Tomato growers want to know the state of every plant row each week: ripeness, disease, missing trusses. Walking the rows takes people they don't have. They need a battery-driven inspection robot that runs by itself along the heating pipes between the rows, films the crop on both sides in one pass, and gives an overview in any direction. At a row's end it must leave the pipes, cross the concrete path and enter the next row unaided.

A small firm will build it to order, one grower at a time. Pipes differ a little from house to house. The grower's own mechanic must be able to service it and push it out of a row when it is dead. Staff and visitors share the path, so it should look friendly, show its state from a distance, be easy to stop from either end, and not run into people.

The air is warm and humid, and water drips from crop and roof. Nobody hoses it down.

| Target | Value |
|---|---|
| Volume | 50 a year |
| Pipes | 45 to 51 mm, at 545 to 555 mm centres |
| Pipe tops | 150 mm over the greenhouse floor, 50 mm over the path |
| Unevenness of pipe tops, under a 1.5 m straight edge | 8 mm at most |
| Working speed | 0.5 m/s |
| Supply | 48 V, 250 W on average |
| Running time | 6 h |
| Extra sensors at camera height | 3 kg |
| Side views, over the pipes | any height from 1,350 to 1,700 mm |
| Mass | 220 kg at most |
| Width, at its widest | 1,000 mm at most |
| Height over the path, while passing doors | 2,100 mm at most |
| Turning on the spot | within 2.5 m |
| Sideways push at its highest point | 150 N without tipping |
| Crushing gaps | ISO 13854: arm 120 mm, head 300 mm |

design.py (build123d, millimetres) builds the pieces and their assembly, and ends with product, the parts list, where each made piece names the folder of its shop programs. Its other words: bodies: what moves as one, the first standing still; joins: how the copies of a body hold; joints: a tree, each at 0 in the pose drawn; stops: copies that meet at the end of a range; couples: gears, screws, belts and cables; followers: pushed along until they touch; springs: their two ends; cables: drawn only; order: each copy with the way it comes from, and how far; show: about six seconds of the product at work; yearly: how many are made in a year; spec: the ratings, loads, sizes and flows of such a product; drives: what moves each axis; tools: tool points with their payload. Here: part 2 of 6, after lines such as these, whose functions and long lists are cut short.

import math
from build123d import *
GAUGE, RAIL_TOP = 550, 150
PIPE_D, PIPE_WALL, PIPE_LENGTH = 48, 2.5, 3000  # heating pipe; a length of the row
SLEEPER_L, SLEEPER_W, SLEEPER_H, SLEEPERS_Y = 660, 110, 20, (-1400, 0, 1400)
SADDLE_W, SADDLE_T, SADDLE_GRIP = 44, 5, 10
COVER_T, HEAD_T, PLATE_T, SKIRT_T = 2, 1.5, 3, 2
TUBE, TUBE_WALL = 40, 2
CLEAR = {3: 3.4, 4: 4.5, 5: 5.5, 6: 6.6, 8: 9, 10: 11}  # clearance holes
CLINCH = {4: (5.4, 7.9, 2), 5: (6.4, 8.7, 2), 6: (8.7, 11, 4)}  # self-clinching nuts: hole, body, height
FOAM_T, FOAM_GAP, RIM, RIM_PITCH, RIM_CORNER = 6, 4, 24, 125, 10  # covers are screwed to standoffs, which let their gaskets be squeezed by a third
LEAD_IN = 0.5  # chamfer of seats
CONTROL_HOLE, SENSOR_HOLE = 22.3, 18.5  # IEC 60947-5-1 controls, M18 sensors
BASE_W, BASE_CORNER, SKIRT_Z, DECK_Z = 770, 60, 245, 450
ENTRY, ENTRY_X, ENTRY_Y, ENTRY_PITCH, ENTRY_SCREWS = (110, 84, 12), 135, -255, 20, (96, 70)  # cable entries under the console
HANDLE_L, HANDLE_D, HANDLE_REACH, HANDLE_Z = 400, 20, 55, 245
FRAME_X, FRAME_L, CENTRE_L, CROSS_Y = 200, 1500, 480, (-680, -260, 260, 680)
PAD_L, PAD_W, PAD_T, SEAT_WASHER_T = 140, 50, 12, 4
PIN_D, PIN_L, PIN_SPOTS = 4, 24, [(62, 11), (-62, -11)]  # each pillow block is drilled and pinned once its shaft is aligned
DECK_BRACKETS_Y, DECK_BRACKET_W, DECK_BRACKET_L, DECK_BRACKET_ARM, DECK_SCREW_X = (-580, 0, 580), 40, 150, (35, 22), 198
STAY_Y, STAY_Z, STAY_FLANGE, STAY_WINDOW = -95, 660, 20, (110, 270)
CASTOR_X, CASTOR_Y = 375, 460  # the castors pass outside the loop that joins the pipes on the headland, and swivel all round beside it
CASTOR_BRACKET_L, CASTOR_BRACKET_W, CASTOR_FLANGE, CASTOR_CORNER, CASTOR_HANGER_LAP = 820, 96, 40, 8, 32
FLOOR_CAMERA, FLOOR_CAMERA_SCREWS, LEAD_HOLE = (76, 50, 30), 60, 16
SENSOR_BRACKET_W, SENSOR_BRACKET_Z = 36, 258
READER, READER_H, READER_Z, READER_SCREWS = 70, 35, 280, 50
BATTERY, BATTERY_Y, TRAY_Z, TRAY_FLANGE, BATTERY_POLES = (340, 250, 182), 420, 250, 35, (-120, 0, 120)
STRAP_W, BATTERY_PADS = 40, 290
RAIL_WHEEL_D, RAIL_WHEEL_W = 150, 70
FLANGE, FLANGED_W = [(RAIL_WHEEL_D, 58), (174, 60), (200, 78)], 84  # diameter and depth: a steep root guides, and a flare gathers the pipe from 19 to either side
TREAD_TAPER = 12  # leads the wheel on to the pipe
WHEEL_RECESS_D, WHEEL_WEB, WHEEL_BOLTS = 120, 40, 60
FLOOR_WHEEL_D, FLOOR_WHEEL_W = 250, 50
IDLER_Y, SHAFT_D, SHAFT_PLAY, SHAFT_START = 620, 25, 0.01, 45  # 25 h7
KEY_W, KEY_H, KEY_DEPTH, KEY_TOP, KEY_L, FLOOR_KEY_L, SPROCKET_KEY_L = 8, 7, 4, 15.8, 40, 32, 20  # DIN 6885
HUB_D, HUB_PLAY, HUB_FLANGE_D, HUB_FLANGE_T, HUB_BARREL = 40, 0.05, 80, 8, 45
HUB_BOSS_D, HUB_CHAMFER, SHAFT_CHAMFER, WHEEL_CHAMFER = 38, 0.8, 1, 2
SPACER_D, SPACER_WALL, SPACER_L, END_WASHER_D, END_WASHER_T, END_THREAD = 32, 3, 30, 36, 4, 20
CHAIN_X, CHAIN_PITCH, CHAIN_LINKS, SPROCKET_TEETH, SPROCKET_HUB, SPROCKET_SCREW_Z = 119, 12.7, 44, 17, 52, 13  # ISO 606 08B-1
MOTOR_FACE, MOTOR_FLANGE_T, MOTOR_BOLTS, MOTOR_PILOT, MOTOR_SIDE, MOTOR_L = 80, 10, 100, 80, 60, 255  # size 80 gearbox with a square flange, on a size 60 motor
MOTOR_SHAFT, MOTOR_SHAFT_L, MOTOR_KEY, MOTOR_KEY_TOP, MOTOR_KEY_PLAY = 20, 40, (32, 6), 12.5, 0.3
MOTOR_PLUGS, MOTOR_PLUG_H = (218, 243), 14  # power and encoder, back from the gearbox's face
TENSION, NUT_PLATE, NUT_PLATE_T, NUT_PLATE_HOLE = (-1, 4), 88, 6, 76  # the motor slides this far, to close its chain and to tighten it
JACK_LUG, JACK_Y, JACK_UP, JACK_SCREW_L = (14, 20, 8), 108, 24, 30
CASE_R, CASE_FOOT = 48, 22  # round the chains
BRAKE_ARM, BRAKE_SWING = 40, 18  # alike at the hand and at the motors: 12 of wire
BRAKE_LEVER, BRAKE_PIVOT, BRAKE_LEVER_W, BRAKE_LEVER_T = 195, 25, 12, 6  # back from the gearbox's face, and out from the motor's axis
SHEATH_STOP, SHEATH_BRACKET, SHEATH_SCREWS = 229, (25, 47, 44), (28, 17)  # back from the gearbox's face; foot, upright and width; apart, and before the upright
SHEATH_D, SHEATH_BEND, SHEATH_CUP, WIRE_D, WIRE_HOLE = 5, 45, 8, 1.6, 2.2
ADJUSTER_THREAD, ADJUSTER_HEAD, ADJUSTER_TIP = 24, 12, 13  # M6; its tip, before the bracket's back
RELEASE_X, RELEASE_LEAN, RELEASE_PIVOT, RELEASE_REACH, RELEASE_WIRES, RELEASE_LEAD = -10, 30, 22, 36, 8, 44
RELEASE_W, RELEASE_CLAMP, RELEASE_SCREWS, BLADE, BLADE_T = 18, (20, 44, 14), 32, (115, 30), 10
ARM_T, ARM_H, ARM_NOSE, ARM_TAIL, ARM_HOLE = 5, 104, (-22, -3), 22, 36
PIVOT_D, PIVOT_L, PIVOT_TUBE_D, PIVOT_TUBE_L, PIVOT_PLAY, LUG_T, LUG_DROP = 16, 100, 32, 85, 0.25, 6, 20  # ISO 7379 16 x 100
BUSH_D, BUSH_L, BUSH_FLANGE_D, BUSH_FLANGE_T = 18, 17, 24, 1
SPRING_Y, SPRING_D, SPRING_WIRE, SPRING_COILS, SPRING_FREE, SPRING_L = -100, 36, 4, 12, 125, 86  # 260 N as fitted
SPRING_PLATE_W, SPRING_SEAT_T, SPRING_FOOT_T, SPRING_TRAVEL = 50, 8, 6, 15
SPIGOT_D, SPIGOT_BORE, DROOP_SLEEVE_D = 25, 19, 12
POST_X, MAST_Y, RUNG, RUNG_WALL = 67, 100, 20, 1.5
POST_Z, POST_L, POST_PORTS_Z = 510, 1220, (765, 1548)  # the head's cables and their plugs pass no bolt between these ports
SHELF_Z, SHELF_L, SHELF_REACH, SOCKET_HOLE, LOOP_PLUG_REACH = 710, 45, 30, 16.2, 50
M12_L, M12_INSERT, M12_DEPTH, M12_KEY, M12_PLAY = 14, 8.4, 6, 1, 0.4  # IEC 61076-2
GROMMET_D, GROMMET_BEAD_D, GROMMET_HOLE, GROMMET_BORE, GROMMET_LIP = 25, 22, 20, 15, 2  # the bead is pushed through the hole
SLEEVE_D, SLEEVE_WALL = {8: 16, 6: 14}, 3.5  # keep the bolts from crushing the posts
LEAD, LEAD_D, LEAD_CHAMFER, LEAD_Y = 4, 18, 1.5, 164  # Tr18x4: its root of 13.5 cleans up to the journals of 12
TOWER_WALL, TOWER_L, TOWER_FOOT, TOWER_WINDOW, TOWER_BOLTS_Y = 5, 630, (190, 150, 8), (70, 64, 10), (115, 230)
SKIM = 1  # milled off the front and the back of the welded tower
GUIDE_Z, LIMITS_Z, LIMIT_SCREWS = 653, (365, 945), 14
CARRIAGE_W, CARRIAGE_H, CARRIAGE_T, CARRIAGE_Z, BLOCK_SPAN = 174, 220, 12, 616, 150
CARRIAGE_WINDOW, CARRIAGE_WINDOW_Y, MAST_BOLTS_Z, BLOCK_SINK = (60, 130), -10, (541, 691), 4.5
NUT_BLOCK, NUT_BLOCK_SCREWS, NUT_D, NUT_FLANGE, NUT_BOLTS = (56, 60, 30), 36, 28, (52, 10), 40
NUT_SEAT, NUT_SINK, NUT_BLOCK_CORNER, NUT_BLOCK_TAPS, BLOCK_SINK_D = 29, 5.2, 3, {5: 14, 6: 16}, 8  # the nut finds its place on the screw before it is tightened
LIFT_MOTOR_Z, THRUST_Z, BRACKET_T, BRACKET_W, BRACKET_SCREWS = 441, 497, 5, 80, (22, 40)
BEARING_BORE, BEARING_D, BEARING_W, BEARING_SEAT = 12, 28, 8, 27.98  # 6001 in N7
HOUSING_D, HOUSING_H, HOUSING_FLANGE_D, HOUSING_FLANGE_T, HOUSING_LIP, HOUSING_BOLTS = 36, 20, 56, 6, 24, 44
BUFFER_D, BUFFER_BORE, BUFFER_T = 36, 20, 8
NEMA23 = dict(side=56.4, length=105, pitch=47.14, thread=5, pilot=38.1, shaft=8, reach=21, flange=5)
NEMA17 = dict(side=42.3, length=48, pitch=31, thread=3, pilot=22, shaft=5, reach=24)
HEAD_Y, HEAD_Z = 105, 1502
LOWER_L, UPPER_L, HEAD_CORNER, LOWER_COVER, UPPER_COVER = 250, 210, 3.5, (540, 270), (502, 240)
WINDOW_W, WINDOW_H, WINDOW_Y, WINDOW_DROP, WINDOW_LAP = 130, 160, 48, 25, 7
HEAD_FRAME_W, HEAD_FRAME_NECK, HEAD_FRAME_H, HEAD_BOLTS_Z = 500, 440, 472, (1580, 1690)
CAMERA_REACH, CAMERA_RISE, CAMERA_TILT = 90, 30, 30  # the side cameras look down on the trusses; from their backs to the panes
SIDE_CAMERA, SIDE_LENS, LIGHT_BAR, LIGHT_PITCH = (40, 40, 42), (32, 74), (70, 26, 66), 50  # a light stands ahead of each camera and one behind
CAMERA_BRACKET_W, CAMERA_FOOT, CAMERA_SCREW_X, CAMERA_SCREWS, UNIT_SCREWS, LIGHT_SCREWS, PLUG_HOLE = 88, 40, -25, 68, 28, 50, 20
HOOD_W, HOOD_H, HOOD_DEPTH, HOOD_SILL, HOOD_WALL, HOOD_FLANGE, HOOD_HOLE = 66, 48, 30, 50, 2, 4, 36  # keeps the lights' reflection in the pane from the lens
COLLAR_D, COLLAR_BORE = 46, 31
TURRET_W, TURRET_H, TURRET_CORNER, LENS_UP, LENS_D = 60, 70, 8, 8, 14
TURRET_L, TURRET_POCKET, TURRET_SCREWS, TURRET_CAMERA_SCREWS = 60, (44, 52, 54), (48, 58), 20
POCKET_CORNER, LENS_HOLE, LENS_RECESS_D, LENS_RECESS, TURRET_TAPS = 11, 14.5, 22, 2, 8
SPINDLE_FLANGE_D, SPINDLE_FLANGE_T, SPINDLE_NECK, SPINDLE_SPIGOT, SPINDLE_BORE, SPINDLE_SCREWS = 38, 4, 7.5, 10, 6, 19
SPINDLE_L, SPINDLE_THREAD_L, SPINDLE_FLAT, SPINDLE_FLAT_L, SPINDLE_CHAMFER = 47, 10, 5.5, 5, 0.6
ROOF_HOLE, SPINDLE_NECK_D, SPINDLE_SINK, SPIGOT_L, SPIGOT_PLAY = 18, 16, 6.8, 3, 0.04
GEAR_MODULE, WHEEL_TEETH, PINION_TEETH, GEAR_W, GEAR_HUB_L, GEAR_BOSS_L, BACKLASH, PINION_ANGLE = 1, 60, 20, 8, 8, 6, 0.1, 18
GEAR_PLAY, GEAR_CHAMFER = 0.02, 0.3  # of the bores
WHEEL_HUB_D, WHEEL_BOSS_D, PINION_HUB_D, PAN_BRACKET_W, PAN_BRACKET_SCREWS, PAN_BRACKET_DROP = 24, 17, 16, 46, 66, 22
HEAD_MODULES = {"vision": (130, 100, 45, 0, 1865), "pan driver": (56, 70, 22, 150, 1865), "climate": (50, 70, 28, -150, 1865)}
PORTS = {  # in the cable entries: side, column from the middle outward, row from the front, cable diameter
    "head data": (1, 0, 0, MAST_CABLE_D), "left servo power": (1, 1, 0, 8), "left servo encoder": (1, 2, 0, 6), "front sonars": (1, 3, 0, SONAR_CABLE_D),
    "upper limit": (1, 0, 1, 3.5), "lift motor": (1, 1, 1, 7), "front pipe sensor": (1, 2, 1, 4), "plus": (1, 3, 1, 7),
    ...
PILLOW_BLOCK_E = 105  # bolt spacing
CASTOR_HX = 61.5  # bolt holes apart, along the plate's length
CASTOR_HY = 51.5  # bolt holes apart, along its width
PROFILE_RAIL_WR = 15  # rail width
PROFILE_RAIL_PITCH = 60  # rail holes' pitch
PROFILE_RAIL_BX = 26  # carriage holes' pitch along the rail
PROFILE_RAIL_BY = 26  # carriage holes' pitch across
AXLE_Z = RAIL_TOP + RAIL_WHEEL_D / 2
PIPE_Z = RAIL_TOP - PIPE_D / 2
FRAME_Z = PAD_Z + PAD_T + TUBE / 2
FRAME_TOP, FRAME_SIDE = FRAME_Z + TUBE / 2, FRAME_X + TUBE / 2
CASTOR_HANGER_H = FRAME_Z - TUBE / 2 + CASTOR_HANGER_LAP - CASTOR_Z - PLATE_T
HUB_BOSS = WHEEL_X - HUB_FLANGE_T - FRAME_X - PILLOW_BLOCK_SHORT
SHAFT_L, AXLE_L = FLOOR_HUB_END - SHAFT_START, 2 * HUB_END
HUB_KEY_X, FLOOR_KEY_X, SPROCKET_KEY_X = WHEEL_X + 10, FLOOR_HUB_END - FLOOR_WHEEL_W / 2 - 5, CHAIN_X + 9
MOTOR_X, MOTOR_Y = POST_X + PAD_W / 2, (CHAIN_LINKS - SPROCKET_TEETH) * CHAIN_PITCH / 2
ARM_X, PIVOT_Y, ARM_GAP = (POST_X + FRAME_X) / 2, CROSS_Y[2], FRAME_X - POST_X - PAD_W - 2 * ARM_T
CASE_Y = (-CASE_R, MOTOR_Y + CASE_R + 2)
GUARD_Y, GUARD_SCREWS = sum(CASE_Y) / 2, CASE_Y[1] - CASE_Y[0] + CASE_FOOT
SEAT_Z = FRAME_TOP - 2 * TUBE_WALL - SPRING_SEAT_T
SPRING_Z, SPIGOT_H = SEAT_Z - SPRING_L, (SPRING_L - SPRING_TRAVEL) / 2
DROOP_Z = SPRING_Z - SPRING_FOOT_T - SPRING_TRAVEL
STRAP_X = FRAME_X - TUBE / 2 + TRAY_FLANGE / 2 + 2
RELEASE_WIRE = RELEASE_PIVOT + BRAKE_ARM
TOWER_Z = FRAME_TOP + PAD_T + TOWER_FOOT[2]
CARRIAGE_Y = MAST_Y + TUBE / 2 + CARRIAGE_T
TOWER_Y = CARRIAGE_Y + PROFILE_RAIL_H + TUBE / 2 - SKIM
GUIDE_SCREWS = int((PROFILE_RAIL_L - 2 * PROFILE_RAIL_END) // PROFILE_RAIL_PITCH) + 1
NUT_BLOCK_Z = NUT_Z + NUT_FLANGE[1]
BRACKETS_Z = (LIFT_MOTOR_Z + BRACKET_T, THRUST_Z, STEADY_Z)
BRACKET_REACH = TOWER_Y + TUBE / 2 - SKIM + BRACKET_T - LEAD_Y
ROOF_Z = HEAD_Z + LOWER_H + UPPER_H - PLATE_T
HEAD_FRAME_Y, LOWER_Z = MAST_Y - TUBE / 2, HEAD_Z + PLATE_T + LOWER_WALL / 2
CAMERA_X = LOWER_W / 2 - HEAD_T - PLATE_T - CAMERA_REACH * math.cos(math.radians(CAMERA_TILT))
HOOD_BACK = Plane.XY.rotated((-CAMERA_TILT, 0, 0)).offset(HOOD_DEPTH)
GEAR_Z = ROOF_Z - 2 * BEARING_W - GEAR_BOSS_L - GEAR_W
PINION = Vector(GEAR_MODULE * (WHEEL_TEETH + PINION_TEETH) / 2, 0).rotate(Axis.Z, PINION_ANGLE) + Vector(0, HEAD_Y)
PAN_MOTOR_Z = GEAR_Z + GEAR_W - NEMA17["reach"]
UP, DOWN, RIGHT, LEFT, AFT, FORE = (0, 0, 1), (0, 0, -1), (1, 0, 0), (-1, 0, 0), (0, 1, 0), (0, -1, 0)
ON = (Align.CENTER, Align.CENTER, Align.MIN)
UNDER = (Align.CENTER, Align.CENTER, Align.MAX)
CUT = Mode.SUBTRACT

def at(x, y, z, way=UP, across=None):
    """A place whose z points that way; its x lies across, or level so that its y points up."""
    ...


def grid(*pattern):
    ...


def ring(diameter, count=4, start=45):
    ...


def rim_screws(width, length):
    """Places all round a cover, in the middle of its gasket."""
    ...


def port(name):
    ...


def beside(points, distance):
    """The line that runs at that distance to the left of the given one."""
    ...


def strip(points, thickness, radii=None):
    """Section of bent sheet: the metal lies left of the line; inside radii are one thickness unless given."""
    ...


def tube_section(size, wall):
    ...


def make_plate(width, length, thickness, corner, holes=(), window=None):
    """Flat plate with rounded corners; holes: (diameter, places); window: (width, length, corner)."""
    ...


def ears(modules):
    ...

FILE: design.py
def make_upper_cover():
    return make_plate(*UPPER_COVER, COVER_T, RIM_CORNER, [(CLEAR[4], rim_screws(*UPPER_COVER))])


def make_window():
    return make_plate(WINDOW_W + 2 * WINDOW_LAP, WINDOW_H + 2 * WINDOW_LAP, PLATE_T, 16)


def make_camera_bracket():
    reach = HEAD_Y + WINDOW_Y - HEAD_FRAME_Y
    with BuildPart() as bracket:
        extrude(strip([(-CAMERA_FOOT, 0), (0, 0), (0, reach + LIGHT_PITCH + LIGHT_BAR[1] / 2 + COVER_T)], COVER_T), CAMERA_BRACKET_W / 2, both=True)
        with BuildSketch(Plane.XZ):
            with Locations((CAMERA_SCREW_X, 0)):
                with GridLocations(0, CAMERA_SCREWS, 1, 2):
                    Circle(CLEAR[4] / 2)
        extrude(amount=-COVER_T, mode=CUT)
        with BuildSketch(Plane.YZ):
            with Locations((reach, 0)):
                with GridLocations(LIGHT_PITCH, 0, 3, 1):
                    Circle(PLUG_HOLE / 2)  # an M12 plug passes
                with GridLocations(UNIT_SCREWS, 0, 2, 1):
                    Circle(CLEAR[3] / 2)
                with GridLocations(2 * LIGHT_PITCH, LIGHT_SCREWS, 2, 2):
                    Circle(CLEAR[5] / 2)
        extrude(amount=-COVER_T, mode=CUT)
    return bracket.part


def make_lens_hood():
    """It stands on the pane, where the optical axis meets that; the lens looks in through its back."""
    top, bottom = (HOOD_BACK.from_local_coords((0, up * HOOD_H / 2)) for up in (1, -1))
    line = [Vector(top.Y, 0), Vector(top.Y, top.Z), Vector(bottom.Y, bottom.Z), Vector(-HOOD_SILL, 0)]
    with BuildPart() as hood:
        with BuildSketch():
            with Locations((0, (top.Y - HOOD_SILL) / 2)):
                RectangleRounded(HOOD_W + 2 * HOOD_FLANGE, top.Y + HOOD_SILL + 2 * HOOD_FLANGE, HOOD_FLANGE)
        extrude(amount=HOOD_WALL)
        with BuildSketch(Plane.YZ):
            Polygon(*line, align=None)
        extrude(amount=HOOD_W / 2, both=True)
        with BuildSketch(Plane.YZ):
            Polygon(*beside(line, HOOD_WALL), align=None)
        extrude(amount=HOOD_W / 2 - HOOD_WALL, both=True, mode=CUT)
        with Locations(HOOD_BACK):
            Hole(HOOD_HOLE / 2, HOOD_WALL + 1)
    return hood.part


def make_hood_collar():
    """Closes the hood round the lens."""
    return make_sleeve(COLLAR_D, COLLAR_BORE, FOAM_T)


def make_turret():
    with BuildPart() as turret:
        with BuildSketch():
            RectangleRounded(TURRET_W, TURRET_H, TURRET_CORNER)
        extrude(amount=TURRET_L)
        with BuildSketch():
            RectangleRounded(*TURRET_POCKET[:2], POCKET_CORNER)
        extrude(amount=TURRET_POCKET[2], mode=CUT)
        with Locations((0, LENS_UP, TURRET_L)):
            CounterBoreHole(LENS_HOLE / 2, LENS_RECESS_D / 2, LENS_RECESS, depth=10)
        with Locations(at(0, 0, 0, DOWN)):
            with GridLocations(*TURRET_SCREWS, 2, 2):
                Hole(3 / 2, TURRET_TAPS)  # M3
        with Locations(at(0, -TURRET_H / 2, TURRET_L / 2, FORE)):
            Hole(SPINDLE_SPIGOT / 2, 12)
            with GridLocations(SPINDLE_SCREWS, SPINDLE_SCREWS, 2, 2):
                Hole(3 / 2, 12)  # M3
    return turret.part


def make_turret_cover():
    return make_plate(TURRET_W, TURRET_H, COVER_T, TURRET_CORNER, [(CLEAR[3], grid(*TURRET_SCREWS, 2, 2)), (CLEAR[3], [(side * TURRET_CAMERA_SCREWS / 2, LENS_UP) for side in (1, -1)])])


PAN_BRACKET_NUTS = [(PINION.X + side * PAN_BRACKET_SCREWS / 2, PAN_MOTOR_Z + PLATE_T - PAN_BRACKET_DROP) for side in (1, -1)]
CAMERA_BRACKETS = [Pos(side * CAMERA_X, HEAD_FRAME_Y, LOWER_Z + CAMERA_RISE) * Rot(0, 90 - side * (90 - CAMERA_TILT), 0) for side in (1, -1)]
CAMERA_BRACKET_NUTS = [tuple((bracket * Pos(CAMERA_SCREW_X, 0, up * CAMERA_SCREWS / 2)).position)[::2] for bracket in CAMERA_BRACKETS for up in (1, -1)]
HEAD_FRAME_NUTS = ears(HEAD_MODULES) + CAMERA_BRACKET_NUTS + PAN_BRACKET_NUTS


# ---------------------------------------------------------------- Pan drive


def gear_outline(teeth):
    """Involute teeth of 20 degrees, one centred on +x."""
    pitch = GEAR_MODULE * teeth / 2
    base, root, tip = pitch * math.cos(math.radians(20)), pitch - 1.25 * GEAR_MODULE, pitch + GEAR_MODULE
    involute = lambda r: math.sqrt((r / base) ** 2 - 1) - math.acos(base / r)
    half = lambda r: math.degrees((math.pi * GEAR_MODULE / 2 - BACKLASH) / (2 * pitch) + involute(pitch) - involute(max(r, base)))
    start = max(root, base)
    with BuildSketch() as gear:
        with BuildLine():
            for k in range(teeth):
                spot = lambda r, angle: Vector(r, 0).rotate(Axis.Z, k * 360 / teeth + angle)
                for side in (-1, 1):
                    ThreePointArc(*(spot(r, side * half(r)) for r in (start, (start + tip) / 2, tip)))
                    if start > root:
                        Line(spot(root, side * half(root)), spot(start, side * half(start)))
                ThreePointArc(spot(tip, -half(tip)), spot(tip, 0), spot(tip, half(tip)))
                ThreePointArc(spot(root, half(root)), spot(root, 180 / teeth), spot(root, 360 / teeth - half(root)))
        make_face()
    return gear.sketch


def make_gear(teeth, bore, hub, screw, boss=None):
    with BuildPart() as gear:
        extrude(gear_outline(teeth), GEAR_W, dir=UP)
        Cylinder(hub / 2, GEAR_HUB_L, align=UNDER)
        if boss:
            Cylinder(boss / 2, GEAR_W + GEAR_BOSS_L, align=ON)
        Hole(bore / 2)
        chamfer(gear.edges().filter_by(GeomType.CIRCLE).filter_by(lambda e: abs(e.radius - bore / 2) < 0.01), GEAR_CHAMFER)
        with Locations(at(0, 0, -GEAR_HUB_L / 2, RIGHT)):
            Cylinder(screw / 2, hub, align=ON, mode=CUT)  # set screw
    return gear.part


def make_pan_wheel():
    return make_gear(WHEEL_TEETH, BEARING_BORE + GEAR_PLAY, WHEEL_HUB_D, 4, WHEEL_BOSS_D)


def make_pan_pinion():
    return make_gear(PINION_TEETH, NEMA17["shaft"] + GEAR_PLAY, PINION_HUB_D, 3)


def make_spindle():
    top = SPINDLE_NECK + SPINDLE_FLANGE_T
    with BuildPart() as spindle:
        Cylinder(BEARING_BORE / 2, SPINDLE_L, align=UNDER)  # the last 10 mm are threaded M12 x 1
        Cylinder(SPINDLE_NECK_D / 2, SPINDLE_NECK, align=ON)
        with Locations((0, 0, SPINDLE_NECK)):
            Cylinder(SPINDLE_FLANGE_D / 2, SPINDLE_FLANGE_T, align=ON)
        Cylinder((SPINDLE_SPIGOT - SPIGOT_PLAY) / 2, top + SPIGOT_L, align=ON)
        Hole(SPINDLE_BORE / 2)
        chamfer(spindle.edges().group_by(Axis.Z)[0] + spindle.edges().group_by(Axis.Z)[-1], SPINDLE_CHAMFER)
        with Locations(at(0, 0, SPINDLE_NECK, DOWN)):
            with GridLocations(SPINDLE_SCREWS, SPINDLE_SCREWS, 2, 2):
                CounterSinkHole(CLEAR[3] / 2, SPINDLE_SINK / 2, SPINDLE_FLANGE_T, 90)
        with Locations((SPINDLE_FLAT, 0, GEAR_Z - GEAR_HUB_L / 2 - ROOF_Z)):
            Box(2, BEARING_BORE, SPINDLE_FLAT_L, align=(Align.MIN, Align.CENTER, Align.CENTER), mode=CUT)
    return spindle.part


def make_motor_bracket(thickness, tongue, reach, bar, screws, holes):
    """A tongue with its top on z = 0 round the axis, bent from a bar that hangs at y = reach."""
    drop = max(z for _, z in screws[1]) + 9
    with BuildPart() as bracket:
        extrude(Plane.YZ * strip([(reach, -drop), (reach, 0), (-min(tongue / 2, 29), 0)], thickness), tongue / 2, both=True)
        with BuildSketch(Plane.XZ.offset(-reach)):
            with Locations((0, -2 * thickness - 1)):
                RectangleRounded(bar, drop - 2 * thickness - 1, 4, align=(Align.CENTER, Align.MAX))
            with Locations([(x, -z) for x, z in screws[1]]):
                Circle(screws[0] / 2, mode=CUT)
        extrude(amount=thickness)
        with BuildSketch():
            for diameter, places in holes:
                with Locations(places):
                    Circle(diameter / 2)
        extrude(amount=-thickness, mode=CUT)
    return bracket.part


def make_pan_bracket():
    screws = (CLEAR[5], [(side * PAN_BRACKET_SCREWS / 2, PAN_BRACKET_DROP) for side in (1, -1)])  # the play sets the backlash
    holes = [(NEMA17["pilot"] + 0.3, [(0, 0)]), (CLEAR[3], grid(NEMA17["pitch"], NEMA17["pitch"], 2, 2))]
    return make_motor_bracket(PLATE_T, PAN_BRACKET_W, PINION.Y - HEAD_FRAME_Y, PAN_BRACKET_SCREWS + 18, screws, holes)


# ---------------------------------------------------------------- Mast and lift


def make_tube(length, size=TUBE, wall=TUBE_WALL):
    with BuildPart() as tube:
        extrude(tube_section(size, wall), length / 2, both=True)
    return tube.part


def make_rung():
    return make_tube(2 * POST_X - TUBE, RUNG, RUNG_WALL)


def make_post():
    with BuildPart() as post:
        extrude(tube_section(TUBE, TUBE_WALL), POST_L)
        for size, heights in ((8, MAST_BOLTS_Z), (6, HEAD_BOLTS_Z)):
            with Locations([at(0, 0, z - POST_Z, FORE) for z in heights]):
                Hole(SLEEVE_D[size] / 2 + 0.1)
        with Locations([at(0, 0, z - POST_Z, way) for z, way in zip(POST_PORTS_Z, (FORE, AFT))]):
            Cylinder(GROMMET_HOLE / 2, TUBE, align=ON, mode=CUT)  # the head's cable goes in and out
    return post.part


def make_post_cap():
    """Welded all round, so that no air rises through the post into the head."""
    return make_plate(TUBE - TUBE_WALL, TUBE - TUBE_WALL, TUBE_WALL, 1.5 * TUBE_WALL)


def make_post_sleeve(bolt):
    return make_sleeve(SLEEVE_D[bolt], SLEEVE_D[bolt] - 2 * SLEEVE_WALL, TUBE)


def make_mast_sleeve():
    return make_post_sleeve(8)


def make_head_sleeve():
    return make_post_sleeve(6)


def make_cable_shelf():
    """One on the mast and one on the stay: the two loops of cable hang between their sockets."""
    return make_plate(2 * POST_X + TUBE, SHELF_L, PLATE_T, 2, [(SOCKET_HOLE, [(side * POST_X, SHELF_REACH - SHELF_L / 2) for side in (1, -1)])])


def tower_taps():
    """Tapped holes of a tower post: thread, the face that it is in, and its place across and up that face."""
    guide = [(4, FORE, 0, GUIDE_Z + p.position.X) for p in grid(PROFILE_RAIL_PITCH, 0, GUIDE_SCREWS, 1)]
    brackets = [(5, AFT, 0, z - drop) for z in BRACKETS_Z for drop in BRACKET_SCREWS]
    limits = [(3, RIGHT, side * LIMIT_SCREWS / 2, z) for z in LIMITS_Z for side in (1, -1)]
    return [(size, at(0, 0, z - TOWER_Z, way) * Pos(across, 0, TUBE / 2 - SKIM * (way != RIGHT))) for size, way, across, z in guide + brackets + limits]


def make_tower_post():
    with BuildPart() as post:
        extrude(tube_section(TUBE, TOWER_WALL), TOWER_L)
        with BuildSketch():
            with Locations((-PROFILE_RAIL_WR / 2, SKIM - TUBE / 2)):  # the rail's seat and its datum edge
                Rectangle(TUBE, SKIM, align=(Align.MIN, Align.MAX))
            with Locations((0, TUBE / 2 - SKIM)):  # the brackets' seat
                Rectangle(TUBE, SKIM, align=(Align.CENTER, Align.MIN))
        extrude(amount=TOWER_L, mode=CUT)
        for size, place in tower_taps():
            with Locations(place):
                Hole(size / 2, 2 * TOWER_WALL)
    return post.part


def make_tower_foot():
    drains = [(side * POST_X, TOWER_Y - sum(TOWER_BOLTS_Y) / 2) for side in (1, -1)]  # of the posts
    return make_plate(*TOWER_FOOT, 10, [(CLEAR[10], grid(PILLOW_BLOCK_E, TOWER_BOLTS_Y[1] - TOWER_BOLTS_Y[0], 2, 2)), (CLEAR[10], drains)], TOWER_WINDOW)


def make_lift_bracket(holes):
    screws = (CLEAR[5], [(side * POST_X, drop) for side in (1, -1) for drop in BRACKET_SCREWS])
    return make_motor_bracket(BRACKET_T, BRACKET_W, BRACKET_REACH, 2 * POST_X + 26, screws, holes)


def make_bearing_bracket():
    return make_lift_bracket([(HOUSING_LIP, [(0, 0)]), (CLEAR[4], ring(HOUSING_BOLTS))])


def make_lift_motor_bracket():
    return make_lift_bracket([(NEMA23["pilot"] + 0.3, [(0, 0)]), (5, grid(NEMA23["pitch"], NEMA23["pitch"], 2, 2))])  # M5


def make_bearing_housing():
    with BuildPart() as housing:
        Cylinder(HOUSING_FLANGE_D / 2, HOUSING_FLANGE_T, align=ON)
        Cylinder(HOUSING_D / 2, HOUSING_H, align=ON)
        Cylinder(BEARING_SEAT / 2, 2 * BEARING_W, align=ON, mode=CUT)
        chamfer(housing.edges().group_by(Axis.Z)[0] + housing.edges().group_by(Axis.Z)[-1], LEAD_IN)
        Hole(HOUSING_LIP / 2)
        with Locations(ring(HOUSING_BOLTS)):
            Hole(4 / 2)  # M4
    return housing.part


def make_buffer():
    return make_sleeve(BUFFER_D, BUFFER_BORE, BUFFER_T)


def make_carriage():
    with BuildPart() as plate:
        with BuildSketch():
            RectangleRounded(CARRIAGE_W, CARRIAGE_H, 6)
            with Locations((0, CARRIAGE_WINDOW_Y)):
                RectangleRounded(*CARRIAGE_WINDOW, 10, mode=CUT)
        extrude(amount=CARRIAGE_T)
        with Locations([Pos(x, y, CARRIAGE_T) for x, y in BLOCK_SCREWS]):
            CounterBoreHole(CLEAR[4] / 2, BLOCK_SINK_D / 2, BLOCK_SINK)
        with Locations(CARRIAGE_TAPS):
            Hole(8 / 2)  # M8
        with Locations(CARRIAGE_NUT_HOLES):
            Hole(CLEAR[6] / 2)
    return plate.part


def make_nut_block():
    width, length, height = NUT_BLOCK
    back = CARRIAGE_Y - LEAD_Y
    with BuildPart() as block:
        with BuildSketch():
            with Locations((0, back + length / 2)):
                RectangleRounded(width, length, NUT_BLOCK_CORNER)
        extrude(amount=height)
        Hole(NUT_SEAT / 2)
        chamfer(block.edges().filter_by(GeomType.CIRCLE).group_by(Axis.Z)[0].sort_by(SortBy.RADIUS)[-1], LEAD_IN)
        with Locations(ring(NUT_BOLTS, start=0)):
            Hole(5 / 2, NUT_BLOCK_TAPS[5])  # M5
        with Locations(at(0, back, height / 2, FORE)):
            with GridLocations(NUT_BLOCK_SCREWS, 0, 2, 1):
                Hole(6 / 2, NUT_BLOCK_TAPS[6])  # M6
    return block.part


BLOCK_SCREWS = [tuple((a * b).position)[:2] for a in grid(2 * POST_X, BLOCK_SPAN, 2, 2) for b in grid(PROFILE_RAIL_BY, PROFILE_RAIL_BX, 2, 2)]
CARRIAGE_TAPS = [(side * POST_X, z - CARRIAGE_Z) for side in (1, -1) for z in MAST_BOLTS_Z]
CARRIAGE_NUT_HOLES = [(side * NUT_BLOCK_SCREWS / 2, NUT_BLOCK_Z + NUT_BLOCK[2] / 2 - CARRIAGE_Z) for side in (1, -1)]


# ---------------------------------------------------------------- Frame


def make_side_tube():
    return make_tube(FRAME_L)


def make_cross_tube():
    return make_tube(2 * FRAME_X - TUBE)


def make_centre_tube():
    return make_tube(CENTRE_L)


def make_pad():
    return make_plate(PAD_L, PAD_W, PAD_T, 6, [(10, grid(PILLOW_BLOCK_E, 0, 2, 1)), (PIN_D, PIN_SPOTS)])  # M10, for a UCP205


def make_arm_plate():
    """A side of the arm and of its chain's case. The wheel shaft lies on the z axis, and the pivot toward +x."""
    half, nose, tail = ARM_H / 2, SPRING_Y - SPRING_PLATE_W / 2, PIVOT_Y + PIVOT_TUBE_D
    with BuildPart() as plate:
        with BuildSketch():
            Polygon((nose, ARM_NOSE[0]), (-PAD_L / 2, -half), (CASE_Y[1], -half), (tail, -ARM_TAIL), (tail, ARM_TAIL), (CASE_Y[1], half), (CASE_Y[0], half), (nose, ARM_NOSE[1]), align=None)
            fillet(vertices(), 6)
            Circle(ARM_HOLE / 2, mode=CUT)
            with Locations((PIVOT_Y, 0)):
                Circle(PIVOT_TUBE_D / 2 + 0.1, mode=CUT)
        extrude(amount=ARM_T)
    return plate.part


def make_motor_plate():
    slide = TENSION[1] - TENSION[0]
    with BuildPart() as plate:
        add(make_arm_plate())
        with BuildSketch():
            with Locations((MOTOR_Y + sum(TENSION) / 2, 0)):
                SlotCenterToCenter(slide, MOTOR_PILOT + 0.4)
                with PolarLocations(MOTOR_BOLTS / 2, 4, 45, rotate=False):
                    SlotCenterToCenter(slide, CLEAR[6])
        extrude(amount=ARM_T, mode=CUT)
    return plate.part


def make_nut_plate():
    """It slides with the motor, inside the chain's case; the motor's sprocket passes through it."""
    return make_plate(NUT_PLATE, NUT_PLATE, NUT_PLATE_T, 6, [(NUT_PLATE_HOLE, [(0, 0)]), (6, ring(MOTOR_BOLTS))])  # M6


def make_jack_lug():
    return make_plate(*JACK_LUG, 1, [(6, [(0, 0)])])  # M6

def make_sheath_bracket():
    """Its foot lies on the motor's side; its upright holds the end of the Bowden cable's sheath in line with the brake's lever."""
    foot, upright, width = SHEATH_BRACKET
    with BuildPart() as bracket:
        extrude(Plane.XZ * strip([(0, foot), (0, 0), (upright, 0)], PLATE_T), width / 2, both=True)
        with Locations(at(0, 0, SHEATH_SCREWS[1], LEFT)):
            with GridLocations(SHEATH_SCREWS[0], 0, 2, 1):
                Hole(CLEAR[4] / 2)
        with Locations((BRAKE_PIVOT + BRAKE_ARM - MOTOR_SIDE / 2, 0)):
            Hole(CLEAR[6] / 2)
    return bracket.part


def make_pivot_tube():
    with BuildPart() as tube:
        Cylinder(PIVOT_TUBE_D / 2, PIVOT_TUBE_L)
        Hole(BUSH_D / 2)  # H7
        chamfer(tube.edges().filter_by(GeomType.CIRCLE).group_by(SortBy.RADIUS)[0], LEAD_IN)
    return tube.part


def make_pivot_lug():
    with BuildPart() as lug:
        with BuildSketch():
            with Locations((0, -LUG_DROP)):
                Rectangle(TUBE, FRAME_Z - TUBE / 2 - AXLE_Z + LUG_DROP, align=(Align.CENTER, Align.MIN))
            fillet(vertices().group_by(Axis.Y)[0], 15)
            Circle(PIVOT_D / 2, mode=CUT)  # H7
        extrude(amount=LUG_T)
    return lug.part


def make_spring_foot():
    return make_plate(ARM_GAP, SPRING_PLATE_W, SPRING_FOOT_T, 2, [(SPIGOT_BORE, [(0, 0)])])


def make_spring_seat():
    return make_plate(FRAME_X - POST_X - TUBE, SPRING_PLATE_W, SPRING_SEAT_T, 2, [(8, [(0, 0)])])  # M8


def make_spring_spigot():
    """One centres each end of the spring; the two meet as the arm's upper stop."""
    return make_sleeve(SPIGOT_D, SPIGOT_BORE, SPIGOT_H)


def make_arm_spring():
    return make_sleeve(SPRING_D, SPRING_D - 2 * SPRING_WIRE, SPRING_L)


def make_droop_sleeve():
    return make_sleeve(DROOP_SLEEVE_D, CLEAR[8], SEAT_Z - DROOP_Z)


def make_chain_hood():
    """Roof and ends of the chain's case, welded between the arm's plates. The wheel shaft lies on the x axis."""
    front, rear = CASE_Y
    line = [(rear + CASE_FOOT, HEAD_T - CASE_R), (rear, HEAD_T - CASE_R), (rear, CASE_R), (front, CASE_R), (front, HEAD_T - CASE_R), (front - CASE_FOOT, HEAD_T - CASE_R)]
    with BuildPart() as hood:
        extrude(Plane.YZ * strip(line, HEAD_T), ARM_GAP / 2, both=True)
        with Locations((0, GUARD_Y, -CASE_R)):
            with GridLocations(0, GUARD_SCREWS, 1, 2):
                Hole(CLINCH[5][0] / 2, 2 * HEAD_T)
    return hood.part


def make_chain_guard():
    """The floor of the chain's case."""
    return make_plate(ARM_GAP - 1, GUARD_SCREWS + CASE_FOOT, HEAD_T, 4, [(CLEAR[5], grid(0, GUARD_SCREWS, 1, 2))])


def make_castor_bracket():
    """A channel under the frame; it reaches over both pipes, and has a castor at each end."""
    half = CASTOR_BRACKET_W / 2
    with BuildPart() as bracket:
        extrude(Plane.YZ * strip([(-half, CASTOR_FLANGE), (-half, 0), (half, 0), (half, CASTOR_FLANGE)], PLATE_T), CASTOR_BRACKET_L / 2, both=True)
        fillet(bracket.edges().filter_by(Axis.Y).group_by(Axis.Z)[-1], CASTOR_CORNER)
        with GridLocations(2 * CASTOR_X, 0, 2, 1):
            with GridLocations(CASTOR_HY, CASTOR_HX, 2, 2):
                Hole(CLEAR[8] / 2)
        with GridLocations(FLOOR_CAMERA_SCREWS, 0, 2, 1):
            Hole(CLEAR[4] / 2)
        Hole(LEAD_HOLE / 2)
    return bracket.part


def make_castor_hanger():
    """It stands in the castors' channel and lies against a side tube; water passes its corners."""
    return make_plate(CASTOR_BRACKET_W - 2 * PLATE_T - 1, CASTOR_HANGER_H, PLATE_T, CASTOR_CORNER)


def make_deck_bracket():
    """An outrigger: it stands on the side tube and carries the deck out to the skirt."""
    half, height, bend = DECK_BRACKET_W / 2, DECK_Z - COVER_T - FRAME_TOP, 2 * PLATE_T
    root, tip = DECK_BRACKET_ARM
    with BuildPart() as bracket:
        with BuildSketch(Plane.XZ.offset(half)):
            Polygon((bend - TUBE, -bend), (bend - TUBE, -height), (0, -height), (0, -root), (DECK_BRACKET_L, -tip), (DECK_BRACKET_L, -bend), align=None)
            fillet(vertices().sort_by_distance((0, -root))[0], 8)
        extrude(amount=-PLATE_T)
        extrude(Plane.YZ.offset(bend + 2 - TUBE) * strip([(half, 0), (-half, 0), (-half, -2 * bend)], PLATE_T), DECK_BRACKET_L + TUBE - bend - 2, dir=RIGHT)
        extrude(Plane.XY.offset(-height) * strip([(-TUBE, half), (-TUBE, -half), (-TUBE / 2, -half)], PLATE_T), height - 2 * bend, dir=UP)
        with Locations((DECK_SCREW_X - FRAME_SIDE, 0)):
            Hole(CLINCH[6][0] / 2, 2 * PLATE_T)
    return bracket.part


def make_cable_stay():
    """Carries the fixed ends of the head's two cable loops."""
    half, height = POST_X + TUBE / 2, STAY_Z - FRAME_TOP
    with BuildPart() as stay:
        extrude(strip([(half, -STAY_FLANGE), (half, 0), (-half, 0), (-half, -STAY_FLANGE)], COVER_T), height + 2 * PLATE_T, dir=UP)
        with BuildSketch(Plane.XZ):
            with Locations((0, height / 2)):
                RectangleRounded(*STAY_WINDOW, 20)
        extrude(amount=COVER_T, mode=CUT)
    return stay.part


def make_sensor_bracket():
    reach = GAUGE / 2 - FRAME_SIDE
    with BuildPart() as bracket:
        extrude(Plane.XZ * strip([(0, FRAME_TOP - 5 - SENSOR_BRACKET_Z), (0, 0), (reach + 20, 0)], PLATE_T), SENSOR_BRACKET_W / 2, both=True)
        with BuildSketch():
            with Locations((reach, 0)):
                SlotCenterToCenter(8, SENSOR_HOLE)
        extrude(amount=PLATE_T, mode=CUT)
    return bracket.part


def make_reader_plate():
    return make_plate(2 * POST_X - TUBE, READER + 20, PLATE_T, 2, [(LEAD_HOLE, [(0, 0)]), (CLEAR[4], grid(READER_SCREWS, 0, 2, 1))])


def make_battery_tray():
    x, y, z = FRAME_X - TUBE / 2, BATTERY[1] / 2, BATTERY[2] + FOAM_GAP
    lip = y + 2 * COVER_T
    with BuildPart() as tray:
        extrude(Plane.XZ * strip([(-x - TRAY_FLANGE, z), (-x, z), (-x, 0), (x, 0), (x, z), (x + TRAY_FLANGE, z)], COVER_T), y, both=True)
        extrude(Plane.YZ * strip([(-lip, 20), (-lip, 0), (lip, 0), (lip, 20)], COVER_T), x - 30, both=True)
        with BuildSketch():
            with GridLocations(x - 10, 0, 2, 1):
                RectangleRounded(x - 60, 2 * y - 80, 20)
        extrude(amount=COVER_T, mode=CUT)
        with BuildSketch(Plane.YZ):
            with Locations((0, z - 55)):
                RectangleRounded(2 * y - 70, 60, 20)
        extrude(amount=x, both=True, mode=CUT)
        with Locations((0, 0, z)):
            with GridLocations(2 * STRAP_X, 0, 2, 1):
                Hole(CLINCH[6][0] / 2, 5)
    return tray.part


def make_battery_strap():
    return make_plate(2 * STRAP_X + 26, STRAP_W, PLATE_T, 8, [(CLEAR[6], grid(2 * STRAP_X, 0, 2, 1))])


def make_battery_pad():
    return make_plate(STRAP_W, STRAP_W, FOAM_T, 4)


# ---------------------------------------------------------------- Running gear


def make_shaft(length, keys, tapped):
    """Ground shaft from z = 0; keyways (middle, length) open toward +x; M8 in the ends named."""
    with BuildPart() as shaft:
        Cylinder((SHAFT_D - SHAFT_PLAY) / 2, length, align=ON)
        chamfer(shaft.edges().filter_by(GeomType.CIRCLE), SHAFT_CHAMFER)
        with BuildSketch(Plane.YZ.offset(SHAFT_D / 2 - KEY_DEPTH)):
            for middle, size in keys:
                with Locations((0, middle)):
                    SlotOverall(size, KEY_W, rotation=90)
        extrude(amount=KEY_DEPTH, mode=CUT)
        with Locations([(0, 0, z) for z in tapped]):
            Cylinder(8 / 2, 2 * END_THREAD, mode=CUT)
    return shaft.part


SHAFT_KEYS = [(x - SHAFT_START, size) for x, size in ((SPROCKET_KEY_X, SPROCKET_KEY_L), (HUB_KEY_X, KEY_L), (FLOOR_KEY_X, FLOOR_KEY_L))]
AXLE_KEYS = [(AXLE_L / 2 + side * HUB_KEY_X, KEY_L) for side in (-1, 1)]


def make_drive_shaft():
    return make_shaft(SHAFT_L, SHAFT_KEYS, [SHAFT_L])


def make_idler_axle():
    return make_shaft(AXLE_L, AXLE_KEYS, [0, AXLE_L])


def make_hub():
    with BuildPart() as hub:
        Cylinder((HUB_D - HUB_PLAY) / 2, HUB_BARREL, align=ON)
        Cylinder(HUB_FLANGE_D / 2, HUB_FLANGE_T, align=UNDER)
        Cylinder(HUB_BOSS_D / 2, HUB_FLANGE_T + HUB_BOSS, align=UNDER)
        Hole(SHAFT_D / 2)  # H7
        chamfer(hub.edges().group_by(Axis.Z)[0] + hub.edges().group_by(Axis.Z)[-1], HUB_CHAMFER)
        with Locations((KEY_TOP / 2, 0, 0)):
            Box(KEY_TOP, KEY_W, 3 * HUB_BARREL, mode=CUT)
        with Locations(ring(WHEEL_BOLTS)):
            Hole(6 / 2)  # M6
    return hub.part


def make_rail_wheel(flanged):
    """For heating pipes of 45 to 51, at 545 to 555 between centres."""
    tread, bore, edge, width = RAIL_WHEEL_D / 2, HUB_D / 2, WHEEL_CHAMFER, FLANGED_W if flanged else RAIL_WHEEL_W
    flange = [(d / 2, z) for d, z in FLANGE] if flanged else []
    rim = flange[-1][0] if flanged else tread
    with BuildPart() as wheel:
        with BuildSketch(Plane.XZ):
            Polygon((bore + edge / 2, 0), (tread - edge, 0), (tread, TREAD_TAPER), *flange, (rim, width - (edge if flanged else TREAD_TAPER)), (rim - edge, width),
                    (WHEEL_RECESS_D / 2, width), (WHEEL_RECESS_D / 2, WHEEL_WEB), (bore, WHEEL_WEB), (bore, edge / 2), align=None)
        revolve(axis=Axis.Z)
        with Locations(ring(WHEEL_BOLTS)):
            Hole(CLEAR[6] / 2)
    return wheel.part


def make_drive_wheel():
    return make_rail_wheel(False)


def make_idler_wheel():
    return make_rail_wheel(True)


def make_sleeve(outside, bore, length):
    with BuildPart() as sleeve:
        Cylinder(outside / 2, length, align=ON)
        Hole(bore / 2)
    return sleeve.part


def make_wheel_spacer():
    return make_sleeve(SPACER_D, SPACER_D - 2 * SPACER_WALL, SPACER_L)


def make_end_washer():
    return make_sleeve(END_WASHER_D, CLEAR[8], END_WASHER_T)


# ---------------------------------------------------------------- Rail


def make_pipe():
    return make_sleeve(PIPE_D, PIPE_D - 2 * PIPE_WALL, PIPE_LENGTH)


def make_sleeper():
    half = SLEEPER_W / 2
    with BuildPart() as sleeper:
        extrude(Plane.YZ * strip([(half, 0), (half, SLEEPER_H), (-half, SLEEPER_H), (-half, 0)], COVER_T), SLEEPER_L / 2, both=True)
    return sleeper.part


def make_saddle():
    with BuildPart() as saddle:
        with BuildSketch():
            Rectangle(SADDLE_W, PIPE_Z - PIPE_D / 2 + SADDLE_GRIP - SLEEPER_H, align=(Align.CENTER, Align.MIN))
            with Locations((0, PIPE_Z - SLEEPER_H)):
                Circle(PIPE_D / 2, mode=CUT)
        extrude(amount=SADDLE_T)
    return saddle.part


# ---------------------------------------------------------------- Bought: fasteners and drive parts

SCREW_HEADS = {
    "ISO4762": {3: (5.5, 3, 2.5), 4: (7, 4, 3), 5: (8.5, 5, 4), 6: (10, 6, 5), 8: (13, 8, 6), 10: (16, 10, 8)},  # head, height, key
    "ISO7380": {3: (5.7, 1.65, 2), 4: (7.6, 2.2, 2.5), 5: (9.5, 2.75, 3), 6: (10.5, 3.3, 4)},
    "ISO4017": {10: (16, 6.4, 0)},
    "ISO10642": {3: (6.72, 1.86, 2)},
    "ISO4026": {3: (3, 0, 1.5), 4: (4, 0, 2), 6: (6, 0, 3)},
}


def make_screw(standard, d, length):
    head, height, key = SCREW_HEADS[standard][d]
    top = 0 if standard == "ISO10642" else height
    with BuildPart() as screw:
        Cylinder(d / 2, length, align=UNDER)
        if standard == "ISO4762":
            Cylinder(head / 2, height, align=ON)
        elif standard == "ISO7380":
            with BuildSketch(Plane.XZ):
                with BuildLine():
                    Polyline((0.35 * d, height), (0, height), (0, 0), (head / 2, 0), (head / 2, 0.15 * height))
                    RadiusArc((head / 2, 0.15 * height), (0.35 * d, height), -0.6 * head)
                make_face()
            revolve(axis=Axis.Z)
        elif standard == "ISO4017":
            with BuildSketch():
                RegularPolygon(head / 2, 6, major_radius=False)
            extrude(amount=height)
        elif standard == "ISO10642":
            Cone(d / 2, head / 2, height, align=UNDER)
        if key:
            with BuildSketch(Plane.XY.offset(top)):
                RegularPolygon(key / 2, 6, major_radius=False)
            extrude(amount=-0.35 * d, mode=CUT)
    return screw.part


def make_nut(d, flats, height, sides=6):
    with BuildPart() as nut:
        with BuildSketch():
            RegularPolygon(flats / 2, sides, major_radius=False)
            Circle(d / 2, mode=CUT)
        extrude(amount=height)
    return nut.part


def make_nylon_insert_nut():  # M12
    with BuildPart() as nut:
        add(make_nut(12, 18, 10.8))
        with Locations((0, 0, 10.8)):
            Cone(8.45, 7.2, 3.6, align=ON)
        Hole(12 / 2)
    return nut.part


def make_pivot_screw():
    with BuildPart() as screw:
        Cylinder(12, 10, align=ON)
        Cylinder(PIVOT_D / 2 - 0.01, PIVOT_L, align=UNDER)  # h8
        with Locations((0, 0, -PIVOT_L)):
            Cylinder(12 / 2, 18, align=UNDER)  # M12
        chamfer(screw.edges().group_by(Axis.Z)[0] + screw.edges().group_by(Axis.Z)[-1], 1)
        with BuildSketch(Plane.XY.offset(10)):
            RegularPolygon(4, 6, major_radius=False)
        extrude(amount=-6.6, mode=CUT)
    return screw.part


def make_bush():
    with BuildPart() as bush:
        Cylinder(BUSH_D / 2, BUSH_L - BUSH_FLANGE_T, align=UNDER)
        chamfer(bush.edges().group_by(Axis.Z)[0], LEAD_IN)
        Cylinder(BUSH_FLANGE_D / 2, BUSH_FLANGE_T, align=ON)
        Hole(PIVOT_D / 2 + 0.02)  # E10, once pressed in
    return bush.part


def make_spring_pin():
    with BuildPart() as pin:
        Cylinder(PIN_D / 2, PIN_L, align=UNDER)
        chamfer(pin.edges().filter_by(GeomType.CIRCLE), 0.4)
        Hole(PIN_D / 2 - 0.8)
        Box(0.5, PIN_D, PIN_L, align=(Align.CENTER, Align.MAX, Align.MAX), mode=CUT)
    return pin.part


def make_clinch_nut(d):
    shank, body, height = CLINCH[d]
    with BuildPart() as nut:
        Cylinder(body / 2, height, align=ON)
        Cylinder(shank / 2, 0.9, align=UNDER)
        Hole(d / 2)
    return nut.part


def make_key(length):
    with BuildPart() as key:
        with BuildSketch():
            SlotOverall(length, KEY_W)
        extrude(amount=KEY_H)
        chamfer(key.faces().sort_by(Axis.Z)[0].edges() + key.faces().sort_by(Axis.Z)[-1].edges(), 0.3)
    return key.part


def make_bearing_outer_ring():
    with BuildPart() as outer:
        Cylinder(BEARING_D / 2, BEARING_W, align=ON)
        Hole(17.2 / 2)
        with Locations((0, 0, 0), (0, 0, BEARING_W)):
            Cylinder(22.9 / 2, 0.6, mode=CUT)  # the seals lie a little deep
    return outer.part


def make_circlip():
    with BuildPart() as clip:
        with BuildSketch():
            Circle(7.5)
            Circle(5.75, mode=CUT)
            Rectangle(10, 2, align=(Align.MIN, Align.CENTER), mode=CUT)
        extrude(amount=1)
    return clip.part


def make_grommet(bore):
    with BuildPart() as grommet:
        Cylinder(GROMMET_D / 2, GROMMET_LIP, align=ON)
        with Locations((0, 0, -TUBE_WALL)):
            Cylinder(GROMMET_BEAD_D / 2, GROMMET_LIP, align=UNDER)
        fillet(grommet.edges(), 0.4 * GROMMET_LIP)
        Cylinder(GROMMET_HOLE / 2, TUBE_WALL, align=UNDER)  # the groove that the wall sits in
        Hole(bore / 2)
        fillet(grommet.edges().filter_by(GeomType.CIRCLE).filter_by(lambda e: abs(e.radius - bore / 2) < 0.01), 0.2 * GROMMET_LIP)
    return grommet.part


def make_v_ring():
    """Drawn a little into what it presses on: the ring is stretched over the neck, and its lip is bent back on the roof."""
    bore, height = (SPINDLE_NECK_D - 0.6) / 2, SPINDLE_NECK - PLATE_T
    with BuildPart() as seal:
        with BuildSketch(Plane.XZ):
            Polygon((bore, height), (bore, 1.2), (bore + 3.2, -0.6), (bore + 4, -0.6), (bore + 4, 0), (bore + 1.5, 1.7), (bore + 4, 1.7), (bore + 4, height), align=None)
        revolve(axis=Axis.Z)
    return seal.part


def coding(letter, play=0):
    """The face of an M12 insert, which its key parts: a T for power, a cross for Ethernet."""
    with BuildSketch() as insert:
        Circle((M12_INSERT - play) / 2)
        if letter == "X":
            for turn in (45, -45):
                Rectangle(2 * M12_INSERT, M12_KEY + play, rotation=turn, mode=CUT)
        else:
            with Locations((0, M12_INSERT / 6)):
                Rectangle(2 * M12_INSERT, M12_KEY + play, mode=CUT)
                Rectangle(M12_KEY + play, M12_INSERT, align=(Align.CENTER, Align.MAX), mode=CUT)
    return insert.sketch


def make_m12_barrel(letter):
    insert = Pos(0, 0, M12_L) * coding(letter)
    with BuildPart() as barrel:
        Cylinder(12 / 2, M12_L, align=ON)
        extrude(insert, M12_DEPTH, dir=DOWN, mode=CUT)  # its contacts are not drawn
    return barrel.part


def make_m12_socket(letter):
    """IEC 61076-2, in an M16 x 1.5 bulkhead."""
    with BuildPart() as socket:
        add(make_nut(6, 19, 5))
        add(make_m12_barrel(letter))
        Cylinder(16 / 2, 10, align=UNDER)
    return socket.part


def make_m12_plug(letter):
    insert = Pos(0, 0, M12_L) * coding(letter, M12_PLAY)
    with BuildPart() as plug:
        with BuildSketch(Plane.XZ):
            Polygon((0, M12_L), (6, M12_L), (6, 6), (7.5, 6), (7.5, 36), (5, LOOP_PLUG_REACH), (0, LOOP_PLUG_REACH), align=None)
        revolve(axis=Axis.Z)
        extrude(insert, M12_DEPTH - M12_PLAY, dir=DOWN)
    return plug.part


def make_cable_entry(side):
    """A frame that splits: each cable, with its plug on, is laid into a slit grommet, which seals and grips it."""
    with BuildPart() as entry:
        with BuildSketch():
            RectangleRounded(*ENTRY[:2], 6)
            with GridLocations(*ENTRY_SCREWS, 2, 2):
                Circle(CLEAR[4] / 2, mode=CUT)
            for name, (hand, *_, d) in PORTS.items():
                if hand == side:
                    with Locations(port(name) - Vector(side * ENTRY_X, ENTRY_Y)):
                        Circle(d / 2, mode=CUT)
        extrude(amount=-ENTRY[2])
    return entry.part


def make_sprocket(bore, key, key_top):
    pitch = CHAIN_PITCH / 2 / math.sin(math.pi / SPROCKET_TEETH)
    tip = pitch + 2.4
    with BuildPart() as sprocket:
        with BuildSketch(Plane.XY.offset(-3.6)):
            Circle(tip)
            with PolarLocations(pitch, SPROCKET_TEETH):
                Circle(4.3, mode=CUT)
                Polygon((-1.8, -3.9), (4, -6.4), (4, 6.4), (-1.8, 3.9), align=None, mode=CUT)
        extrude(amount=7.2)
        Cylinder(SPROCKET_HUB / 2, 21.4, align=ON)
        Hole(bore / 2)
        with Locations((key_top / 2, 0, 0)):
            Box(key_top, key, 50, mode=CUT)
        with Locations(at(0, 0, SPROCKET_SCREW_Z, RIGHT)):
            Cylinder(6 / 2, SPROCKET_HUB, align=ON, mode=CUT)
    return sprocket.part


def make_chain():
    radius, run = CHAIN_PITCH / 2 / math.sin(math.pi / SPROCKET_TEETH), MOTOR_Y / CHAIN_PITCH
    half = [Vector(k * CHAIN_PITCH, radius) if k < run else Vector(MOTOR_Y, 0) + Vector(0, radius).rotate(Axis.Z, (run - k) * 360 / SPROCKET_TEETH) for k in range(CHAIN_LINKS // 2)]
    pins = half + [Vector(MOTOR_Y, 0) - p for p in half]
    links = [Location((a + b) / 2, (0, 0, math.degrees(math.atan2(b.Y - a.Y, b.X - a.X)))) for a, b in zip(pins, pins[1:] + pins[:1])]
    with BuildPart() as chain:
        with Locations(pins):
            Cylinder(8.51 / 2, 2 * 7.3)  # rollers
        for places, inside in ((links[::2], 3.9), (links[1::2], 5.7)):  # inner and outer plates
            with BuildSketch(Plane.XY.offset(inside), Plane.XY.offset(-inside - 1.6)):
                with Locations(places):
                    SlotCenterToCenter(CHAIN_PITCH, 11)
            extrude(amount=1.6)
    return chain.part


SHEATH_TAPS = [at(MOTOR_SIDE / 2, side * SHEATH_SCREWS[0] / 2, SHEATH_SCREWS[1] - SHEATH_STOP, RIGHT) for side in (1, -1)]


def make_gearmotor_case():
    with BuildPart() as case:
        for side, start, end in ((MOTOR_FACE, 0, MOTOR_FLANGE_T), (MOTOR_SIDE, 80, 105), (MOTOR_SIDE, 106, MOTOR_L - 25)):  # gearbox's flange, adapter, motor with brake
            with BuildSketch(Plane.XY.offset(-start)):
                RectangleRounded(side, side, 3)
            extrude(amount=start - end)
        Cylinder(MOTOR_FACE / 2 - 0.5, 80, align=UNDER)  # ring gear
        Cylinder(MOTOR_SIDE / 2 - 2, MOTOR_L, align=UNDER)  # encoder cap
        Cylinder(MOTOR_PILOT / 2, 3, align=ON)
        with Locations([at(0, 0, -z, AFT) for z in MOTOR_PLUGS]):
            Cylinder(8, MOTOR_SIDE / 2 + MOTOR_PLUG_H, align=ON)
        with Locations((BRAKE_PIVOT - BRAKE_LEVER_T / 2 - 0.1, 0, BRAKE_LEVER_T / 2 + 0.1 - BRAKE_LEVER)):  # the brake's lever swings in this slot
            Box(MOTOR_SIDE, BRAKE_LEVER_W + 0.2, BRAKE_LEVER_T + 2.5, align=(Align.MIN, Align.CENTER, Align.MAX), mode=CUT)
        with Locations(SHEATH_TAPS):
            Hole(4 / 2, 8)  # M4
        Hole(MOTOR_SHAFT / 2 + 0.05, 30)
        with Locations(ring(MOTOR_BOLTS)):
            Hole(CLEAR[6] / 2, MOTOR_FLANGE_T)
    return case.part


def make_gearmotor_shaft():
    with BuildPart() as shaft:
        with Locations((0, 0, -29.9)):
            Cylinder(MOTOR_SHAFT / 2, 29.9 + MOTOR_SHAFT_L, align=ON)
        with BuildSketch(Plane.YZ):
            with Locations((0, MOTOR_SHAFT_L / 2 + 2)):
                SlotOverall(*MOTOR_KEY, rotation=90)
        extrude(amount=MOTOR_KEY_TOP)
    return shaft.part


def make_brake_lever():
    """It turns about y; the wire's nipple bears on its top."""
    with BuildPart() as lever:
        with BuildSketch(Plane.XZ):
            with Locations(((BRAKE_ARM + BRAKE_LEVER_T / 2) / 2, 0)):
                SlotCenterToCenter(BRAKE_ARM + BRAKE_LEVER_T / 2, BRAKE_LEVER_T)
        extrude(amount=BRAKE_LEVER_W / 2, both=True)
        with Locations((BRAKE_ARM, 0)):
            Hole(WIRE_HOLE / 2)
    return lever.part


def make_cable_adjuster():
    with BuildPart() as adjuster:
        Cylinder(6 / 2, ADJUSTER_THREAD, align=ON)
        with BuildSketch(Plane.XY.offset(ADJUSTER_THREAD)):
            RegularPolygon(4, 6, major_radius=False)
        extrude(amount=ADJUSTER_HEAD)
        with Locations((0, 0, ADJUSTER_THREAD + ADJUSTER_HEAD)):
            CounterBoreHole(WIRE_HOLE / 2, SHEATH_D / 2 + 0.1, SHEATH_CUP)
    return adjuster.part


RELEASE_TAPS = [at(0, 0.5, side * RELEASE_SCREWS / 2, FORE) for side in (1, -1)]


def make_clamp_half():
    """The handle's bar lies along x; 1 stays open between the two halves."""
    length, width, height = RELEASE_CLAMP
    with BuildPart() as half:
        with BuildSketch(Plane.YZ):
            with Locations(((height + 0.5) / 2, 0)):
                RectangleRounded(height - 0.5, width, 1)
            Circle(HANDLE_D / 2, mode=CUT)
        extrude(amount=length / 2, both=True)
    return half.part


def make_release_clamp():
    with BuildPart() as clamp:
        add(make_clamp_half())
        with Locations(RELEASE_TAPS):
            Hole(CLEAR[5] / 2)
    return clamp.part


def make_release_body():
    """It holds the two sheaths and the switch; the lever turns about z, in its fork."""
    half, foot, top = RELEASE_CLAMP[0] / 2, RELEASE_CLAMP[2], RELEASE_WIRE + 7
    with BuildPart() as body:
        add(make_clamp_half())
        with BuildSketch():
            Polygon((-half, foot), (half, foot), (half, RELEASE_PIVOT + 8), (-half, top), (-RELEASE_REACH, top), (-RELEASE_REACH, RELEASE_LEAD - 8), align=None)
        extrude(amount=RELEASE_W / 2, both=True)
        with Locations((-BLADE_T / 2, RELEASE_PIVOT - BLADE_T / 2 - 1)):
            Box(RELEASE_REACH, RELEASE_WIRE, BLADE_T + 0.2, align=(Align.MIN, Align.MIN, Align.CENTER), mode=CUT)
        with Locations([at(-RELEASE_REACH, RELEASE_WIRE, side * RELEASE_WIRES / 2, LEFT) for side in (1, -1)]):
            CounterBoreHole(WIRE_HOLE / 2, SHEATH_D / 2 + 0.1, SHEATH_CUP)
        with Locations(RELEASE_TAPS):
            Hole(5 / 2, 10)  # M5
    return body.part


def make_release_lever():
    with BuildPart() as lever:
        with BuildSketch():
            SlotCenterPoint((0, BRAKE_ARM / 2), (0, BRAKE_ARM), BLADE_T)
            SlotCenterPoint((BLADE[0] / 2, (BLADE[1] + BRAKE_ARM) / 2), BLADE, BLADE_T)
        extrude(amount=BLADE_T / 2, both=True)
    return lever.part


def make_floor_wheel():
    with BuildPart() as wheel:
        with Locations((0, 0, 5)):
            Cylinder(FLOOR_WHEEL_D / 2 - 25, FLOOR_WHEEL_W, align=ON)
        with Locations((0, 0, 5), (0, 0, 5 + FLOOR_WHEEL_W)):
            Cylinder(FLOOR_WHEEL_D / 2 - 32, FLOOR_WHEEL_W - 8, mode=CUT)
        Cylinder(24, FLOOR_WHEEL_W, align=ON)
        Hole(SHAFT_D / 2)
        with Locations((KEY_TOP / 2, 0, 0)):
            Box(KEY_TOP, KEY_W, 3 * FLOOR_WHEEL_W, mode=CUT)
        with PolarLocations(60, 6):
            Hole(18)
    return wheel.part


def make_floor_tyre():
    with BuildPart() as tyre:
        with Locations((0, 0, 5)):
            Cylinder(FLOOR_WHEEL_D / 2, FLOOR_WHEEL_W, align=ON)
        fillet(tyre.edges().filter_by(GeomType.CIRCLE), 8)
        Hole(FLOOR_WHEEL_D / 2 - 25)
    return tyre.part


def make_stepper(side, length, pitch, thread, pilot, shaft, reach, flange=None):
    """With a flange, its holes are plain and the corners behind them are open; without, they are tapped."""
    with BuildPart() as case:
        with BuildSketch():
            RectangleRounded(side, side, 3)
        extrude(amount=-length)
        with Locations((0, 0, -length / 2 + 4)):  # the laminations lie a little in from the caps
            with BuildSketch(Plane.XY.offset(-10)):
                Rectangle(side, side)
                RegularPolygon(side / 2 + 4, 4, major_radius=False, mode=CUT)
            extrude(amount=26 - length, mode=CUT)
        Cylinder(pilot / 2, 1.6, align=ON)
        Hole(shaft / 2 + 0.05, 20)
        with GridLocations(pitch, pitch, 2, 2):
            Hole(thread / 2 + 0.1 * bool(flange), 7)
            if flange:
                with Locations((0, 0, -flange)):
                    Box(11, 11, length, align=UNDER, mode=CUT)
    return case.part


def make_stepper_shaft(shaft, reach, **_):
    with BuildPart() as pin:
        with Locations((0, 0, -19.9)):
            Cylinder(shaft / 2, 19.9 + reach, align=ON)
        with Locations((shaft / 2 - 0.5, 0, reach)):
            Box(1, shaft, reach - 4, align=(Align.MIN, Align.CENTER, Align.MAX), mode=CUT)
    return pin.part
